**Frame kit for a 5 inch FPV freestyle quadcopter**

**Who and why**
- Pilots and flying schools who build their own quadcopters, crash them weekly and pay for the repairs.
- The kit is bare. The buyer adds motors, propellers, boards, camera and battery.

**Fits**
- 215 mm motor diagonal, 127 mm propellers.
- Motors: M3 screws on 16 to 19 mm bolt circles, with a shaft clip under the base.
- Boards: 30.5 x 30.5 mm, M3, in a stack up to 17 mm tall.
- Camera: 19 mm wide and high, M2 side screws. Tilt 0 to 90°, height adjustable by 6 mm.
- SMA antenna socket, 20 mm battery strap.

**Loads and flight**
- 16 N of thrust per motor, and 0.75 kg of added equipment.
- A 250 g battery may also ride on top, pressing with 22 N at full throttle.
- Propeller tips at least 5 mm apart sideways. Lengthwise at least 35 mm, to keep the rear pair out of the front pair's wake.
- No resonance below 140 Hz with 40 g at each motor, for the gyroscope's sake.
- Survives a 150 N vertical knock at a motor.
- Used outdoors, in wet grass.

**Size and mass**
- Bare frame within 190 x 230 x 45 mm, to fit the carrying case.
- At most 110 g with screws.

**Repair**
- After a usual crash the pilot replaces only what broke, at the field, within 15 minutes, with pocket tools and without lifting out the boards.

**Volume and cost**
- 3,000 kits a year, at most €30 each to make.

**Maker**
- A general small-parts firm with turning, sheet cutting, moulding, milling, printing, bending and assembly. Regular suppliers provide castings, sheet stock, coatings, rubber goods and fasteners.

---

## What the loads ask

Four motors give 4 × 16 = 64 N. With 0.75 kg of equipment and a 96 g frame, that is 64 / 0.846 = 76 m/s². A 250 g battery then presses with 19 N, so the brief's 22 N covers it.

Strength in flight is easy. The resonance limit, the crash load and the mass limit set the sections.

## Where the propellers go

The 215 mm diagonal leaves one choice, the arm's angle from the length axis. A 5 mm side gap needs at least 37.9° (215 sin θ = 132). A 35 mm lengthwise gap allows at most 41.1° (215 cos θ = 162). A square X at 45° leaves only 25 mm lengthwise and loses.

I take 38.5°, near the stretched end. Motors stand 133.8 mm apart sideways and 168.3 mm lengthwise, so tips clear by 6.8 and 41.3 mm. The price is less room beside the body.

## One broken arm, not one broken frame

| Choice | For | Against | Result |
|---|---|---|---|
| One-piece X | fewest screws | blank of 166 x 205 mm; one crash scraps it all | loses |
| Four separate arms | blanks of about 127 x 22 mm, a third of that sheet | needs a clamp | chosen |
| Loose nuts on the clamp | cheap | must be held under the boards during a repair | loses |
| One tapped plate | every clamp screw is driven from below | one more milled piece | chosen |

The €30 limit decides the first choice as much as repair does. One arm, alike on both faces, serves all four corners when two are turned over.

## The arm and its material

The beam is 8 mm wide and 6 mm thick. Its last clamp screw is 30 mm from the centre, so the motor overhangs by 77.5 mm. After chamfers the full section has I = 137 mm⁴.

- Lift at 16 N, in 50 GPa sheet: 16 × 77.5³ / (3 × 50,000 × 137) = 0.36 mm.
- Resonance with 40 g: stiffness 44 N/mm gives 167 Hz, before the arm's own mass is counted.
- Stress at the outer screw hole, where I falls to 77 mm⁴: 16 × 77.5 × 3 / 77 = 48 MPa.

| Arm material | Outcome |
|---|---|
| Glass and epoxy, about 20 GPa | 106 Hz at 6 mm; 140 Hz takes 7.2 mm, and the frame then weighs about 116 g: fails |
| Aluminium 7075 | the 150 N knock allows no less than about 5.4 mm, which adds about 28 g, so about 124 g: fails |
| Carbon and epoxy, 50 GPa and 600 MPa at least | 167 Hz and 200 N by simple sums: chosen, both still to be proved |

The parts list files the carbon sheet under the laminate heading "phenolic laminate". The purchase order names the carbon sheet, with its 50 GPa and 600 MPa: true phenolic, at about 7 GPa, would ring at 62 Hz.

## Clamping the roots

Each root lies between a 2.5 mm bottom plate and a 2 mm middle plate. Two M3 screws, 9 and 30 mm from the centre, pass up into a 3 mm aluminium brace. Over these 21 mm, thrust becomes 16 × 77.5 / 21 = 59 N at the inner screw and 75 N at the outer. Tightened to 0.7 N m, a screw pulls with about 0.7 / (0.2 × 0.003) = 1,170 N.

The board pattern falls on the arms. Headless M3 x 16 screws there pin each arm and stand 3 mm above the brace for the boards' spacers. A spacer locks its screw, which still comes out from below.

## Room for boards, camera and battery

Four 35 mm standoffs rise from the bottom plate, beside the clamp. Above arm, middle plate and brace that leaves 35 − 6 − 2 − 3 = 24 mm for boards.

The front standoffs have a 19 mm long waist. A 6 mm high camera clip snaps on, turns, and slides 13 mm. Fixed camera plates would need slots for height, and a screwdriver for each change.

The battery is strapped under the frame against a 2 mm rubber pad. Screw heads are 1.65 mm high, so they stay 0.35 mm below the pad's face. The strap passes over the brace and under the boards, between the board screws.

## How each piece is made

| Piece | Material | Process | What it asks of the shape |
|---|---|---|---|
| Arm, 4 | carbon sheet, 6 mm | routed, turned over once | flat outline, chamfers on both faces |
| Bottom and middle plate | carbon sheet, 2.5 and 2 mm | routed, turned over, deburred | flat outline, round inside corners |
| Top plate | carbon sheet, 2.5 mm | routed in one set-up, deburred | chamfers on the upper face only |
| Brace | aluminium 6061-T6 | milled, tapped, anodised | twelve through threads |
| Standoff, 4 | aluminium 6061-T6 | turned, anodised | fully round |
| Camera clip, 2 | PA6 | injection moulded | 1° draft, one side core |
| Battery pad | CR rubber | die cut | one thickness |

At 3,000 kits, flat routed pieces need no forming tools. Only the clip has a mould, and one shape serves both sides.

Bought: eight M3 x 14 and eight M3 x 8 button screws (ISO 7380), and four M3 x 16 set screws in stainless steel (ISO 4026).

## Wires

The buyer's motor wires lie along the arms under tape. Slots in the top and bottom plates take cable ties, and a 6.5 mm hole at the rear of the top plate takes the antenna socket.

## Built upside down, repaired from below

1. The brace lies in a nest. The board screws go in first, as guide pins.
2. Middle plate, arms and bottom plate drop over them. The eight clamp screws are tightened crosswise.
3. The pad is stuck on, and the standoffs are screwed to the bottom plate.
4. The frame is turned upright. Clips snap on from outside, then the top plate is screwed down.

All screws but the top four take removable threadlocker, so the top plate comes off and the standoffs stay fast. To change an arm, the pilot removes its two clamp screws and its board screw, slackens the neighbours' and draws it out.

## Check against the brief

- **Interfaces:** met. Motor slots span the 16 to 19 mm circles, round an 8 mm hole for the shaft clip. Board screws stand 30.5 mm apart, with the 20 mm strap between them. The camera has 19.2 mm, and the antenna's 6.35 mm thread a 6.5 mm hole.
- **Board height 17 mm:** met, 24 mm.
- **Camera height 6 mm:** met, 13 mm.
- **Camera tilt 0 to 90°:** shown only for a 19 mm square body, over the 6 mm of height asked. It needs 13.4 mm around its axis. Standoffs of 30 mm would leave 30 / 2 − 3 = 12 mm at the ends of those 6 mm; 35 mm standoffs leave 35 / 2 − 3 = 14.5 mm. In the last 2.4 mm of the slide at either end the full tilt is lost. To be tried with a camera, as the brief gives no depth for its body; the brief must name it.
- **Propeller gaps:** met, 6.8 and 41.3 mm at rest, and under 0.5 mm less at full thrust.
- **Thrust, and 22 N on top:** met. The arm sees 48 MPa and the top plate under 40 MPa, against 600.
- **140 Hz:** 167 Hz by calculation, with a rigid hub and without the arm's own mass, which both flatter it. If the arm bends freely between its two screws, 44 × 77.5 / 98.5 = 34.6 N/mm gives 148 Hz, so the limit isn't surely met. To be worked out with the arm's mass, then tested; below 140 Hz the arm must be thicker.
- **150 N knock:** not shown. The arm should bear 16 × 600 / 48 = 200 N, less the effect of the stress peak at the hole. That is to be worked out before release, and the knock to be tested on the whole frame; if it costs over a quarter, the arm must be wider there.
- **Wet grass:** to be tested. Blackened board screws would rust first, so these are stainless steel. The test must include the brace's threads, as wet stainless can corrode aluminium.
- **Size:** met, 166 x 205 x 44 mm.
- **Mass:** met, 96 g by design; to be confirmed on the scales.
- **Repair in 15 minutes:** to be timed. Boards stay in, on their other three screws.
- **€30:** not costed; needs prices from the maker and suppliers. Served by separate arms, one arm shape, flat routed pieces and a single mould.

Weak spots still open:
- Propellers clear the top plate's front ears by 1.9 mm, and by about 1.7 mm at full thrust. The frame suits 5.0 inch propellers, not larger ones. If blades touch in flight tests, the arms must spread wider.
- The brace has only 0.8 mm between each inner thread and its hollow side. The tightening torque needs a trial there; if the wall gives, the hollow must be shallower.
- Round standoffs have no flats. A collar holds them until they seat, and after that end friction only just exceeds the thread's torque. Should they turn, they need flats.
- The clip's grip may fade as PA6 creeps and takes up water. It is to be tested aged and wet; a clip that slips needs a tighter bore.

design.py (build123d, millimetres) builds the pieces and their assembly, and ends with product, the parts list, where each made piece names the folder of its shop programs. Its other words: bodies: what moves as one, the first standing still; joins: how the copies of a body hold; joints: a tree, each at 0 in the pose drawn; holds_by: the pair that keeps a setting, or hand, or load; flexible: thin and springy; stops: copies that meet at the end of a range; order: each copy with the way it comes from, and how far; show: about six seconds of the product at work; yearly: how many are made in a year; spec: the ratings, loads, sizes and flows of such a product; tools: tool points with their payload.

FILE: design.py
"""Stretch-X FPV quadcopter frame, 215 mm, for 5 inch propellers. It is sold bare: no motors, boards or camera. The front is -y."""
import math

from build123d import *


# An outline is a list that runs anticlockwise round circles (x, y, radius); a negative radius is a hollow.
# Neighbours are joined by their tangent, or by an arc where a bare radius stands between them.
# A half outline starts and ends on the centre line.
STRAIGHT = 0

# Arms and plates are routed from carbon sheet and no other: woven faces over 0/90 plies, the 0 degree plies along each piece's y.
CARBON_SHEET = "3K carbon fibre and epoxy"
CARBON_GPA, CARBON_MPA = 50, 600  # the least modulus and strength in bending that the sheet is bought to
LAMINATE = "phenolic laminate"

# Layers, from the floor up
PAD_T = 2
BOTTOM_T = 2.5
ARM_T = 6
MIDDLE_T = 2
BRACE_T = 3
STANDOFF_L = 35
TOP_T = 2.5
BOTTOM_Z = PAD_T
ARM_Z = BOTTOM_Z + BOTTOM_T
MIDDLE_Z = ARM_Z + ARM_T
BRACE_Z = MIDDLE_Z + MIDDLE_T
TOP_Z = ARM_Z + STANDOFF_L

# Layout
DIAGONAL = 215
REACH = DIAGONAL / 2
ARM_ANGLE = 38.5  # from the length axis
BOARD_PITCH = 30.5  # 30.5 x 30.5 flight controller pattern, M3
INNER_REACH = 9
INNER = (INNER_REACH * math.sin(math.radians(ARM_ANGLE)), INNER_REACH * math.cos(math.radians(ARM_ANGLE)))
OUTER = (18, 24)
BOARD = (BOARD_PITCH / 2, BOARD_PITCH / 2)
FRONT = (12.7, -40.6)
REAR = (6, 39.6)
CORNERS = [(1, 1), (-1, 1), (-1, -1), (1, -1)]
INNER_HOLES, OUTER_HOLES, BOARD_HOLES = ([(i * x, j * y) for i, j in CORNERS] for x, y in (INNER, OUTER, BOARD))
CLAMP_HOLES = INNER_HOLES + OUTER_HOLES
STANDOFF_HOLES = [(side * x, y) for x, y in (FRONT, REAR) for side in (1, -1)]

# M3 screws. All but the top plate's take removable threadlocker, so those four undo first and the standoffs stay fast; the threads are plain
THREAD_D = 3
THREAD_PITCH = 0.5
TAP_DRILL_D = THREAD_D - THREAD_PITCH
CLEARANCE_D = 3.2
LEAD_IN = 0.3  # chamfer where a screw enters
EDGE_BREAK = 0.3
HEAD_D, HEAD_H, HEAD_RIM, HEAD_CROWN_D = 5.7, 1.65, 0.25, 2.6  # ISO 7380
HEAD_KEY, HEAD_SOCKET = 2, 1.1
TIP_CHAMFER = 0.35
CLAMP_SCREW_L = 14
STANDOFF_SCREW_L = 8

# Board screws: headless, as the underside has open holes there. Each pins bottom plate, arm and middle plate to the brace,
# and is locked by the board's spacer, which screws down on the brace. It comes out from below with the clamp shut,
# and a stack's own long screw fits in its place.
BOARD_SCREW_L = 16
BOARD_SCREW_KEY, BOARD_SCREW_SOCKET = 1.5, 2  # ISO 4026
BOARD_SCREW_PROUD = 3  # over the brace
BOARD_SCREW_Z = BRACE_Z + BRACE_T + BOARD_SCREW_PROUD - BOARD_SCREW_L

# Arm: along +y from the frame's centre
ARM_W = 8
ARM_CHAMFER = 0.7
MITRE_GAP = 0.3  # between the mitred roots at the centre
ROOT_R = 1.5
BULGE_R, BULGE_BLEND = 3.5, 3
MOTOR_CIRCLES = (16, 19)  # M3 bolt circles of 22xx and 23xx motors
MOTOR_SLOT_W = CLEARANCE_D
MOTOR_RELIEF_D = 8
NOSE_HOLE_AT, NOSE_HOLE_L, NOSE_HOLE_W = 13.8, 8.6, 6.7
LOBE = MOTOR_CIRCLES[1] / 2 * math.cos(math.radians(45))
LOBE_R, SCALLOP_R = 4.2, 10
NECK_R, NECK_AT = 20, 24.5
NOSE_R, NOSE_CORNER = 14, (2.5, REACH + 16.4, 4)
ARM_HALF = [STRAIGHT, (ARM_W / 2 - ROOT_R, 0, ROOT_R), (ARM_W / 2 + NECK_R, REACH - NECK_AT, -NECK_R),
            (LOBE, REACH - LOBE, LOBE_R), -SCALLOP_R, (LOBE, REACH + LOBE, LOBE_R), NOSE_CORNER, NOSE_R]
ARM_HOLES = [tuple(Vector(hole).rotate(Axis.Z, ARM_ANGLE))[:2] for hole in (INNER, BOARD, OUTER)]  # the middle one takes the board screw

# Bottom plate
BOTTOM_HALF = [STRAIGHT, (3.4, -37.6, -4), (*FRONT, 4.4),  # camera notch and front ear
               (24.6, -35.4, -6), (21.3, -25, 4.3),  # front lobe
               (26.6, -8, -10), (26.6, 8, -10),  # waist
               (21.1, 25.2, 4.5), (17.5, 37, -7.3),  # rear lobe
               (*REAR, 4), (0, 42, -2)]  # rear ear and the notch beside it
FRONT_SLOT_X, FRONT_SLOT_Y, FRONT_SLOT_L, FRONT_SLOT_W = 6, -29, 6, 2
REAR_SLOT_Y, REAR_SLOT_L, REAR_SLOT_W = 29.8, 7.6, 3

# Middle plate: solid under the brace's hub
MIDDLE_QUARTER = [-33, (21, 24.2, 4.2), (18.8, 25.8, 4), (0, 32, -15)]  # hollow side, the lobe's two corners, hollow end

# Brace
BOSS_R, BRACE_SIDE_R, BRACE_NECK_R, BRACE_END_R = 3.5, 12, 5, 14
BRACE_QUARTER = [-BRACE_SIDE_R, (*BOARD, BOSS_R), -BRACE_NECK_R, (*OUTER, BOSS_R), -BRACE_NECK_R, (*BOARD, BOSS_R), -BRACE_END_R]

# Top plate
TOP_HALF = [(0, -33.4, -7.2), (*FRONT, 4.1), (-94, -25, 110), (63.9, 25, -55), (*REAR, 3.7), -5]  # camera notch, front ear, belly, tail, rear ear, rear notch
ANTENNA_Y, ANTENNA_D = 31.7, 6.5  # SMA bulkhead socket
TIE_SLOT_FROM, TIE_SLOT_TO, TIE_SLOT_W = (3, 7.7), (3.3, 23.4), 2
CHEVRONS = [(5.1, 0.9, -1.7, -4.7), (6.7, -5.2, -9.2, -12.7), (8.2, -11.4, -16.9, -20.6)]  # tip x, tip y, inner and outer apex y
CHEVRON_TIP_R, CHEVRON_INNER_R, CHEVRON_OUTER_R, CHEVRON_FLANK_R = 1, 2.5, 1.5, 18
WINDOW_R = 0.9
WINDOW = [(10.2, -28.3, WINDOW_R), (10, -18.7, WINDOW_R), -25, (5.5, -23, WINDOW_R), -14]

# Standoff: round, and held by a collar in soft vee jaws; once it is seated, friction on its end takes the thread's torque
STANDOFF_D, WAIST_D = 6, 4.5
STANDOFF_END_L, STANDOFF_TAPER_L = 6.4, 1.6
STANDOFF_THREAD_L, STANDOFF_DRILL_L, DRILL_POINT = 7, 8.5, 118
WAIST_FROM = STANDOFF_END_L + STANDOFF_TAPER_L

# Camera clip, as moulded, before its jaws are spread: about its standoff, the tab toward +y, the mouth toward -x
CAMERA_W, CAMERA_PLAY = 19, 0.2  # micro FPV camera with M2 side screws
CAMERA_SCREW_D, CAMERA_SCREW_AT = 2.2, 6
CLIP_Z, CLIP_H, CLIP_FLATS, CLIP_CORNER_R = 22, 6, 7.4, 0.8
CLIP_GRIP = 0.25  # the free bore is this much under the waist: the jaws press, at 1.1% of strain
CLIP_THROAT, CLIP_FLARE = 3.8, 15
CLIP_DRAFT = 1
TAB_FACE = FRONT[0] - (CAMERA_W + CAMERA_PLAY) / 2
TAB_T, TAB_END, TAB_R = 1.5, 9.3, 1
LIP_END = 2.6  # the front jaw stops short of the camera's side

# Battery pad
PAD_W, PAD_L, PAD_END_W, PAD_SIDE_L, PAD_CORNER_R = 30, 48, 27.4, 36, 0.5
PAD_SLOT_L, PAD_SLOT_W = 36, 6.4
PAD_NOTCH_R = 3.2


def blend(before, radius, after):
    """The circle of that radius which touches both its neighbours."""
    start, span = Vector(before[:2]), Vector(after[:2]) - Vector(before[:2])
    near, far = abs(radius - before[2]), abs(radius - after[2])
    along = (near**2 - far**2 + span.length**2) / (2 * span.length)
    aside = math.copysign(math.sqrt(near**2 - along**2), radius)
    centre = start + span.normalized() * along + span.normalized().rotate(Axis.Z, 90) * aside
    return centre.X, centre.Y, radius


def tangent(first, second):
    """Start, end and direction of the line that runs from one circle to the next."""
    span = Vector(second[:2]) - Vector(first[:2])
    sine = round((second[2] - first[2]) / span.length, 12)
    way = span.normalized().rotate(Axis.Z, -math.degrees(math.asin(sine)))
    left = way.rotate(Axis.Z, 90)
    return Vector(first[:2]) - left * first[2], Vector(second[:2]) - left * second[2], way


def outline(items):
    """The sketch inside an outline of tangent arcs and lines."""
    circles = [item if isinstance(item, tuple) else blend(items[k - 1], item, items[(k + 1) % len(items)])
               for k, item in enumerate(items) if item != STRAIGHT]
    runs = [tangent(circles[k - 1], circle) for k, circle in enumerate(circles)]
    with BuildSketch(mode=Mode.PRIVATE) as sketch:
        with BuildLine():
            for (start, end, way), following in zip(runs, runs[1:] + runs[:1]):
                if (end - start).length > 0.001:
                    Line(start, end)
                TangentArc(end, following[0], tangent=way)
        make_face()
    return sketch.sketch


def reflected(items, x=1, y=1):
    return [(x * item[0], y * item[1], item[2]) if isinstance(item, tuple) else item for item in reversed(items)]


def from_half(half):
    return outline(half + reflected(half[1:-1], x=-1))


def from_quarter(quarter):
    return from_half(reflected(quarter[1:], y=-1) + quarter)


def chevron(tip_x, tip_y, inner_y, outer_y):
    return from_half([(0, outer_y + CHEVRON_OUTER_R, CHEVRON_OUTER_R), CHEVRON_FLANK_R, (tip_x, tip_y, CHEVRON_TIP_R),
                      -CHEVRON_FLANK_R, (0, inner_y + CHEVRON_INNER_R, -CHEVRON_INNER_R)])


def rim(part, end):
    """The outer edges of the top (-1) or bottom (0) face."""
    return part.faces().sort_by(Axis.Z)[end].outer_wire().edges()


def screw_holes(points, diameter, thickness, entries, mouth=CLEARANCE_D + 2 * LEAD_IN):
    """Through holes in the part being built, chamfered out to the mouth on each of the entry planes."""
    for plane in entries:
        with Locations(*(Location((x, y, plane.origin.Z), plane.location.orientation) for x, y in points)):
            CounterSinkHole(diameter / 2, mouth / 2, thickness, counter_sink_angle=90)


UNDERSIDE = Plane(origin=(0, 0, 0), z_dir=(0, 0, -1))


def make_arm():
    """Both faces are alike, so one arm serves all four corners."""
    with BuildPart() as arm:
        with BuildSketch() as plan:
            add(from_half(ARM_HALF))
            with Locations(ARM_HOLES[1]):
                Circle(BULGE_R)
            fillet(plan.vertices().sort_by_distance((*ARM_HOLES[1], 0)).filter_by(lambda v: abs(v.X - ARM_W / 2) < 0.001)[:2], BULGE_BLEND)
            with Locations(Rot(0, 0, ARM_ANGLE) * Pos(MITRE_GAP / 2, MITRE_GAP / 2)):
                Rectangle(DIAGONAL, DIAGONAL, align=Align.MIN, mode=Mode.INTERSECT)
            fillet(plan.vertices().sort_by(Axis.Y)[:3], ROOT_R)
        extrude(amount=ARM_T)
        chamfer(rim(arm, 0) + rim(arm, -1), ARM_CHAMFER)
        with BuildSketch():
            with Locations((0, REACH)):
                Circle(MOTOR_RELIEF_D / 2)
                with PolarLocations(sum(MOTOR_CIRCLES) / 4, 4, start_angle=45):
                    SlotCenterToCenter((MOTOR_CIRCLES[1] - MOTOR_CIRCLES[0]) / 2, MOTOR_SLOT_W)
            with Locations((0, REACH + NOSE_HOLE_AT)):
                Ellipse(NOSE_HOLE_W / 2, NOSE_HOLE_L / 2)
        extrude(amount=ARM_T, mode=Mode.SUBTRACT)
        screw_holes(ARM_HOLES, CLEARANCE_D, ARM_T, [UNDERSIDE, Plane.XY.offset(ARM_T)])
    return arm.part


def make_bottom_plate():
    with BuildPart() as plate:
        extrude(from_half(BOTTOM_HALF), amount=BOTTOM_T, dir=(0, 0, 1))
        chamfer(rim(plate, 0) + rim(plate, -1), EDGE_BREAK)
        with BuildSketch():
            with Locations((FRONT_SLOT_X, FRONT_SLOT_Y), (-FRONT_SLOT_X, FRONT_SLOT_Y)):
                SlotOverall(FRONT_SLOT_L, FRONT_SLOT_W, rotation=90)
            with Locations((0, REAR_SLOT_Y)):
                SlotOverall(REAR_SLOT_L, REAR_SLOT_W, rotation=90)
        extrude(amount=BOTTOM_T, mode=Mode.SUBTRACT)
        screw_holes(CLAMP_HOLES + STANDOFF_HOLES, CLEARANCE_D, BOTTOM_T, [UNDERSIDE])
        screw_holes(BOARD_HOLES, CLEARANCE_D, BOTTOM_T, [UNDERSIDE, Plane.XY.offset(BOTTOM_T)])
    return plate.part


def make_middle_plate():
    with BuildPart() as plate:
        extrude(from_quarter(MIDDLE_QUARTER), amount=MIDDLE_T, dir=(0, 0, 1))
        chamfer(rim(plate, -1), EDGE_BREAK)
        screw_holes(CLAMP_HOLES, CLEARANCE_D, MIDDLE_T, [UNDERSIDE])
        screw_holes(BOARD_HOLES, CLEARANCE_D, MIDDLE_T, [UNDERSIDE, Plane.XY.offset(MIDDLE_T)])
    return plate.part


def make_top_plate():
    with BuildPart() as plate:
        extrude(from_half(TOP_HALF), amount=TOP_T, dir=(0, 0, 1))
        chamfer(rim(plate, -1), EDGE_BREAK)
        with BuildSketch():
            add(outline(WINDOW))
            SlotArc(Edge.make_line(TIE_SLOT_FROM, TIE_SLOT_TO), TIE_SLOT_W)
            mirror(about=Plane.YZ)
            for sizes in CHEVRONS:
                add(chevron(*sizes))
            with Locations((0, ANTENNA_Y)):
                Circle(ANTENNA_D / 2)
        extrude(amount=TOP_T, dir=(0, 0, 1), mode=Mode.SUBTRACT)
        screw_holes(STANDOFF_HOLES, CLEARANCE_D, TOP_T, [Plane.XY.offset(TOP_T)])
    return plate.part


def make_brace():
    """The nut plate that ties the four arms together; all its holes are tapped M3."""
    with BuildPart() as brace:
        extrude(from_quarter(BRACE_QUARTER), amount=BRACE_T, dir=(0, 0, 1))
        chamfer(rim(brace, 0) + rim(brace, -1), EDGE_BREAK)
        screw_holes(CLAMP_HOLES + BOARD_HOLES, THREAD_D, BRACE_T, [UNDERSIDE, Plane.XY.offset(BRACE_T)], mouth=TAP_DRILL_D + 2 * LEAD_IN)
    return brace.part


def make_standoff():
    end_r, thread_r, drill_r = STANDOFF_D / 2, THREAD_D / 2, TAP_DRILL_D / 2
    point = drill_r / math.tan(math.radians(DRILL_POINT / 2))
    with BuildPart() as standoff:
        with BuildSketch(Plane.XZ):
            Polygon((thread_r + LEAD_IN, 0), (end_r - EDGE_BREAK, 0), (end_r, EDGE_BREAK), (end_r, STANDOFF_END_L),
                    (WAIST_D / 2, WAIST_FROM), (WAIST_D / 2, STANDOFF_L / 2), (0, STANDOFF_L / 2),
                    (0, STANDOFF_DRILL_L + point), (drill_r, STANDOFF_DRILL_L), (drill_r, STANDOFF_THREAD_L),
                    (thread_r, STANDOFF_THREAD_L), (thread_r, LEAD_IN), align=None)
        revolve(axis=Axis.Z)
        mirror(about=Plane.XY.offset(STANDOFF_L / 2))
    return standoff.part


def make_camera_clip():
    """Symmetric about its parting plane, z = 0: turned over, it serves the other side."""
    bore_r = (WAIST_D - CLIP_GRIP) / 2
    throat_x = -math.sqrt(bore_r**2 - (CLIP_THROAT / 2) ** 2)
    mouth = CLIP_THROAT / 2 + (CLIP_FLATS + throat_x) * math.tan(math.radians(CLIP_FLARE))
    with BuildPart() as clip:
        with BuildSketch():
            RegularPolygon(CLIP_FLATS / 2, 6, major_radius=False)
            split(bisect_by=Plane.YZ.offset(-LIP_END))
        extrude(amount=CLIP_H / 2, taper=CLIP_DRAFT)
        fillet(clip.edges().group_by(Axis.Z, tol_digits=1)[1].sort_by(Axis.X)[2:], CLIP_CORNER_R)
        with BuildSketch():
            with Locations((-TAB_FACE, 0)):
                Rectangle(TAB_T, TAB_END, align=Align.MIN)
        extrude(amount=CLIP_H / 2, taper=CLIP_DRAFT)
        fillet(clip.edges().group_by(Axis.Z)[-1].sort_by(Axis.Y)[-1], TAB_R)
        mirror(about=Plane.XY)
        with BuildSketch():
            Circle(bore_r)
            Polygon((throat_x, -CLIP_THROAT / 2), (throat_x, CLIP_THROAT / 2), (-CLIP_FLATS, mouth), (-CLIP_FLATS, -mouth), align=None)
        extrude(amount=CLIP_H / 2, both=True, mode=Mode.SUBTRACT)
        with BuildSketch(Plane.YZ):
            with Locations((CAMERA_SCREW_AT, 0)):
                Circle(CAMERA_SCREW_D / 2)
        extrude(amount=-CLIP_FLATS, mode=Mode.SUBTRACT)
    return clip.part


def make_battery_pad():
    """Self-adhesive; its slots clear the inner screws, and its notches leave the way to the board screws open."""
    side = [(PAD_END_W / 2, -PAD_L / 2), (PAD_W / 2, -PAD_SIDE_L / 2), (PAD_W / 2, PAD_SIDE_L / 2), (PAD_END_W / 2, PAD_L / 2)]
    with BuildPart() as pad:
        with BuildSketch() as plan:
            Polygon(*side, *((-x, -y) for x, y in side), align=None)
            with Locations(BOARD_HOLES):
                Circle(PAD_NOTCH_R, mode=Mode.SUBTRACT)
            fillet(plan.vertices(), PAD_CORNER_R)
            with GridLocations(2 * INNER[0], 0, 2, 1):
                SlotOverall(PAD_SLOT_L, PAD_SLOT_W, rotation=90, mode=Mode.SUBTRACT)
        extrude(amount=PAD_T)
    return pad.part


def button_screw(length):
    with BuildPart() as screw:
        with BuildSketch(Plane.XZ):
            with BuildLine():
                Polyline((HEAD_CROWN_D / 2, HEAD_H), (0, HEAD_H), (0, -length), (THREAD_D / 2 - TIP_CHAMFER, -length),
                         (THREAD_D / 2, TIP_CHAMFER - length), (THREAD_D / 2, 0), (HEAD_D / 2, 0), (HEAD_D / 2, HEAD_RIM))
                RadiusArc((HEAD_CROWN_D / 2, HEAD_H), (HEAD_D / 2, HEAD_RIM), HEAD_D / 2)
            make_face()
        revolve(axis=Axis.Z)
        with BuildSketch(Plane.XY.offset(HEAD_H)):
            RegularPolygon(HEAD_KEY / 2, 6, major_radius=False)
        extrude(amount=-HEAD_SOCKET, mode=Mode.SUBTRACT)
    return screw.part


def make_clamp_screw():
    return button_screw(CLAMP_SCREW_L)


def make_standoff_screw():
    return button_screw(STANDOFF_SCREW_L)


def make_board_screw():
    with BuildPart() as screw:
        Cylinder(THREAD_D / 2, BOARD_SCREW_L, align=(Align.CENTER, Align.CENTER, Align.MAX))
        chamfer(rim(screw, 0) + rim(screw, -1), TIP_CHAMFER)
        with BuildSketch():
            RegularPolygon(BOARD_SCREW_KEY / 2, 6, major_radius=False)
        extrude(amount=-BOARD_SCREW_SOCKET, mode=Mode.SUBTRACT)
    return screw.part


if __name__ == "__main__":
    arm, standoff, clip = make_arm(), make_standoff(), make_camera_clip()
    clamp_screw, standoff_screw, board_screw = make_clamp_screw(), make_standoff_screw(), make_board_screw()
    OVER = (0, 180, 0)
    assembly = Compound(children=[
        Location((0, 0, BOTTOM_Z)) * make_bottom_plate(),  # Bottom plate-1
        Location((0, 0, ARM_Z), (0, 0, -ARM_ANGLE)) * arm,  # Arm-1
        Location((0, 0, MIDDLE_Z), (0, 180, -ARM_ANGLE)) * arm,  # Arm-2
        Location((0, 0, ARM_Z), (0, 0, 180 - ARM_ANGLE)) * arm,  # Arm-3
        Location((0, 0, MIDDLE_Z), (0, 180, 180 - ARM_ANGLE)) * arm,  # Arm-4
        Location((0, 0, MIDDLE_Z)) * make_middle_plate(),  # Middle plate-1
        Location((0, 0, BRACE_Z)) * make_brace(),  # Brace-1
        *[Location((x, y, BOTTOM_Z), OVER) * clamp_screw for x, y in CLAMP_HOLES],  # Clamp screw
        *[Location((x, y, BOARD_SCREW_Z), OVER) * board_screw for x, y in BOARD_HOLES],  # Board screw
        *[Location((x, y, ARM_Z)) * standoff for x, y in STANDOFF_HOLES],  # Standoff
        *[Location((x, y, BOTTOM_Z), OVER) * standoff_screw for x, y in STANDOFF_HOLES],  # Standoff screw
        Location((*STANDOFF_HOLES[0], CLIP_Z)) * clip,  # Camera clip-1
        Location((*STANDOFF_HOLES[1], CLIP_Z), OVER) * clip,  # Camera clip-2
        Location((0, 0, TOP_Z)) * make_top_plate(),  # Top plate-1
        *[Location((x, y, TOP_Z + TOP_T)) * standoff_screw for x, y in STANDOFF_HOLES],  # Standoff screw
        Location((0, 0, 0)) * make_battery_pad(),  # Battery pad-1
    ])


def copies(piece, first, last):
    return [f"{piece}-{k}" for k in range(first, last + 1)]


def tapped(start, end):
    return {"male": False, "d": THREAD_D, "pitch": THREAD_PITCH, "from": start, "to": end}


ALLOY = "aluminium 6061-T6"
CARBON, RED_ANODISED = "#4b4d53 plastic", "#e8281c anodised aluminium"
CLIP_TRAVEL = [ARM_Z + WAIST_FROM + CLIP_H / 2 - CLIP_Z, TOP_Z - WAIST_FROM - CLIP_H / 2 - CLIP_Z]
CLIPS = {"right clip": 1, "left clip": 2}
THRUST = 16
PAYLOAD_KG = 0.75  # motors, boards, camera and battery, all put on the battery pad
BATTERY_LOAD = 22  # newtons from a 250 g battery on the top plate at full throttle
MOTOR_SEATS = [[i * REACH * math.sin(math.radians(ARM_ANGLE)), j * REACH * math.cos(math.radians(ARM_ANGLE)), MIDDLE_Z] for i, j in CORNERS]

product = {
    "name": "Stretch-X FPV quadcopter frame, 215 mm",
    "yearly": 3000,
    "pieces": {
        "Arm": {"folder": "arm", "material": LAMINATE, "finish": CARBON},
        "Bottom plate": {"folder": "bottom_plate", "material": LAMINATE, "finish": CARBON},
        "Middle plate": {"folder": "middle_plate", "material": LAMINATE, "finish": CARBON},
        "Top plate": {"folder": "top_plate", "material": LAMINATE, "finish": CARBON},
        "Brace": {"folder": "brace", "material": ALLOY, "finish": RED_ANODISED,
                  "threads": [tapped([x, y, 0], [x, y, BRACE_T]) for x, y in CLAMP_HOLES + BOARD_HOLES]},
        "Standoff": {"folder": "standoff", "material": ALLOY, "finish": RED_ANODISED,
                     "threads": [tapped([0, 0, 0], [0, 0, STANDOFF_THREAD_L]), tapped([0, 0, STANDOFF_L], [0, 0, STANDOFF_L - STANDOFF_THREAD_L])]},
        "Camera clip": {"folder": "camera_clip", "material": "PA6", "finish": "#f5231a plastic", "flexible": True},
        "Battery pad": {"folder": "battery_pad", "material": "rubber CR", "finish": "black rubber"},
        "Clamp screw": {"bought": f"ISO7380 M3x{CLAMP_SCREW_L}", "material": "steel", "finish": "nickel-plated steel"},
        "Standoff screw": {"bought": f"ISO7380 M3x{STANDOFF_SCREW_L}", "material": "steel", "finish": "nickel-plated steel"},
        "Board screw": {"bought": f"ISO4026 M3x{BOARD_SCREW_L}", "material": "stainless steel", "finish": "stainless steel"},
    },
    "bodies": {"frame": ["Bottom plate-1"], **{name: [f"Camera clip-{k}"] for name, k in CLIPS.items()}},
    "joins": [["Battery pad-1", "Bottom plate-1", "glue"]],
    # Each clip snaps onto its standoff's waist, is set by hand between the two shoulders, and stays by the grip of its jaws.
    # The four rotor axes and the camera's tilt of 0 to 90 degrees come with the buyer's parts; only their seats stand here
    "joints": [{"name": name, "type": "turn-slide", "on": "frame", "moves": name, "at": [*STANDOFF_HOLES[k - 1], CLIP_Z], "axis": [0, 0, 1],
                "range": CLIP_TRAVEL, "holds_by": [f"Camera clip-{k}", f"Standoff-{k}"]} for name, k in CLIPS.items()],
    "stops": [{"joint": f"{name}.slide", "at": end, "between": [f"Camera clip-{k}", f"Standoff-{k}"]} for name, k in CLIPS.items() for end in CLIP_TRAVEL],
    # The core is built upside down, in a nest that holds the brace and has a shouldered peg for each motor's relief hole.
    # The board screws go in first, as guide pins: each plate drops over all four, each arm over one and its peg, and every screw is driven downward.
    # The standoffs' lower screws hang in the bottom plate as their pilots. The frame is turned upright for the clips and the top plate.
    "order": [
        {"put": ["Brace-1"]},
        {"put": copies("Board screw", 1, 4), "from": [0, 0, -1], "travel": 20},
        {"put": ["Middle plate-1"], "from": [0, 0, -1], "travel": 20},
        *({"put": [name], "from": [0, 0, -1], "travel": 20} for name in copies("Arm", 1, 4)),
        {"put": ["Bottom plate-1"], "from": [0, 0, -1], "travel": 20},
        {"put": copies("Clamp screw", 1, 8), "from": [0, 0, -1], "travel": 20},
        {"put": ["Battery pad-1"], "from": [0, 0, -1], "travel": 20},
        {"put": copies("Standoff screw", 1, 4), "from": [0, 0, -1], "travel": 20},
        *({"put": [name], "from": [0, 0, 1], "travel": 20} for name in copies("Standoff", 1, 4)),
        {"put": ["Camera clip-1"], "from": [1, 0, 0], "travel": 20},
        {"put": ["Camera clip-2"], "from": [-1, 0, 0], "travel": 20},
        {"put": ["Top plate-1"], "from": [0, 0, 1], "travel": 20},
        {"put": copies("Standoff screw", 5, 8), "from": [0, 0, 1], "travel": 20},
    ],
    "show": [
        {"move": {"right clip.turn": -90, "left clip.turn": 90}, "seconds": 1.5},
        {"move": {"right clip.turn": 0, "left clip.turn": 0}, "seconds": 1.5},
        {"move": {f"{name}.slide": CLIP_TRAVEL[0] for name in CLIPS}, "seconds": 1.2},
        {"move": {f"{name}.slide": CLIP_TRAVEL[1] for name in CLIPS}, "seconds": 1.2},
        {"move": {f"{name}.slide": 0 for name in CLIPS}, "seconds": 0.6},
    ],
    # No drives and no cables: the buyer adds motors, boards, camera and battery.
    "tools": [{"on": "Battery pad-1", "at": [0, 0, 0], "payload_kg": PAYLOAD_KG}],
    "spec": {
        "grams": 96,
        "mates": [["Brace-1", f"holes {BOARD_PITCH}"]],
        "loads": [*({"on": name, "newtons": THRUST, "way": [0, 0, 1], "at": at} for name, at in zip(copies("Arm", 1, 4), MOTOR_SEATS)),
                  {"on": "Top plate-1", "newtons": BATTERY_LOAD, "way": [0, 0, -1], "at": [0, 0, TOP_Z + TOP_T]}],
    },
}
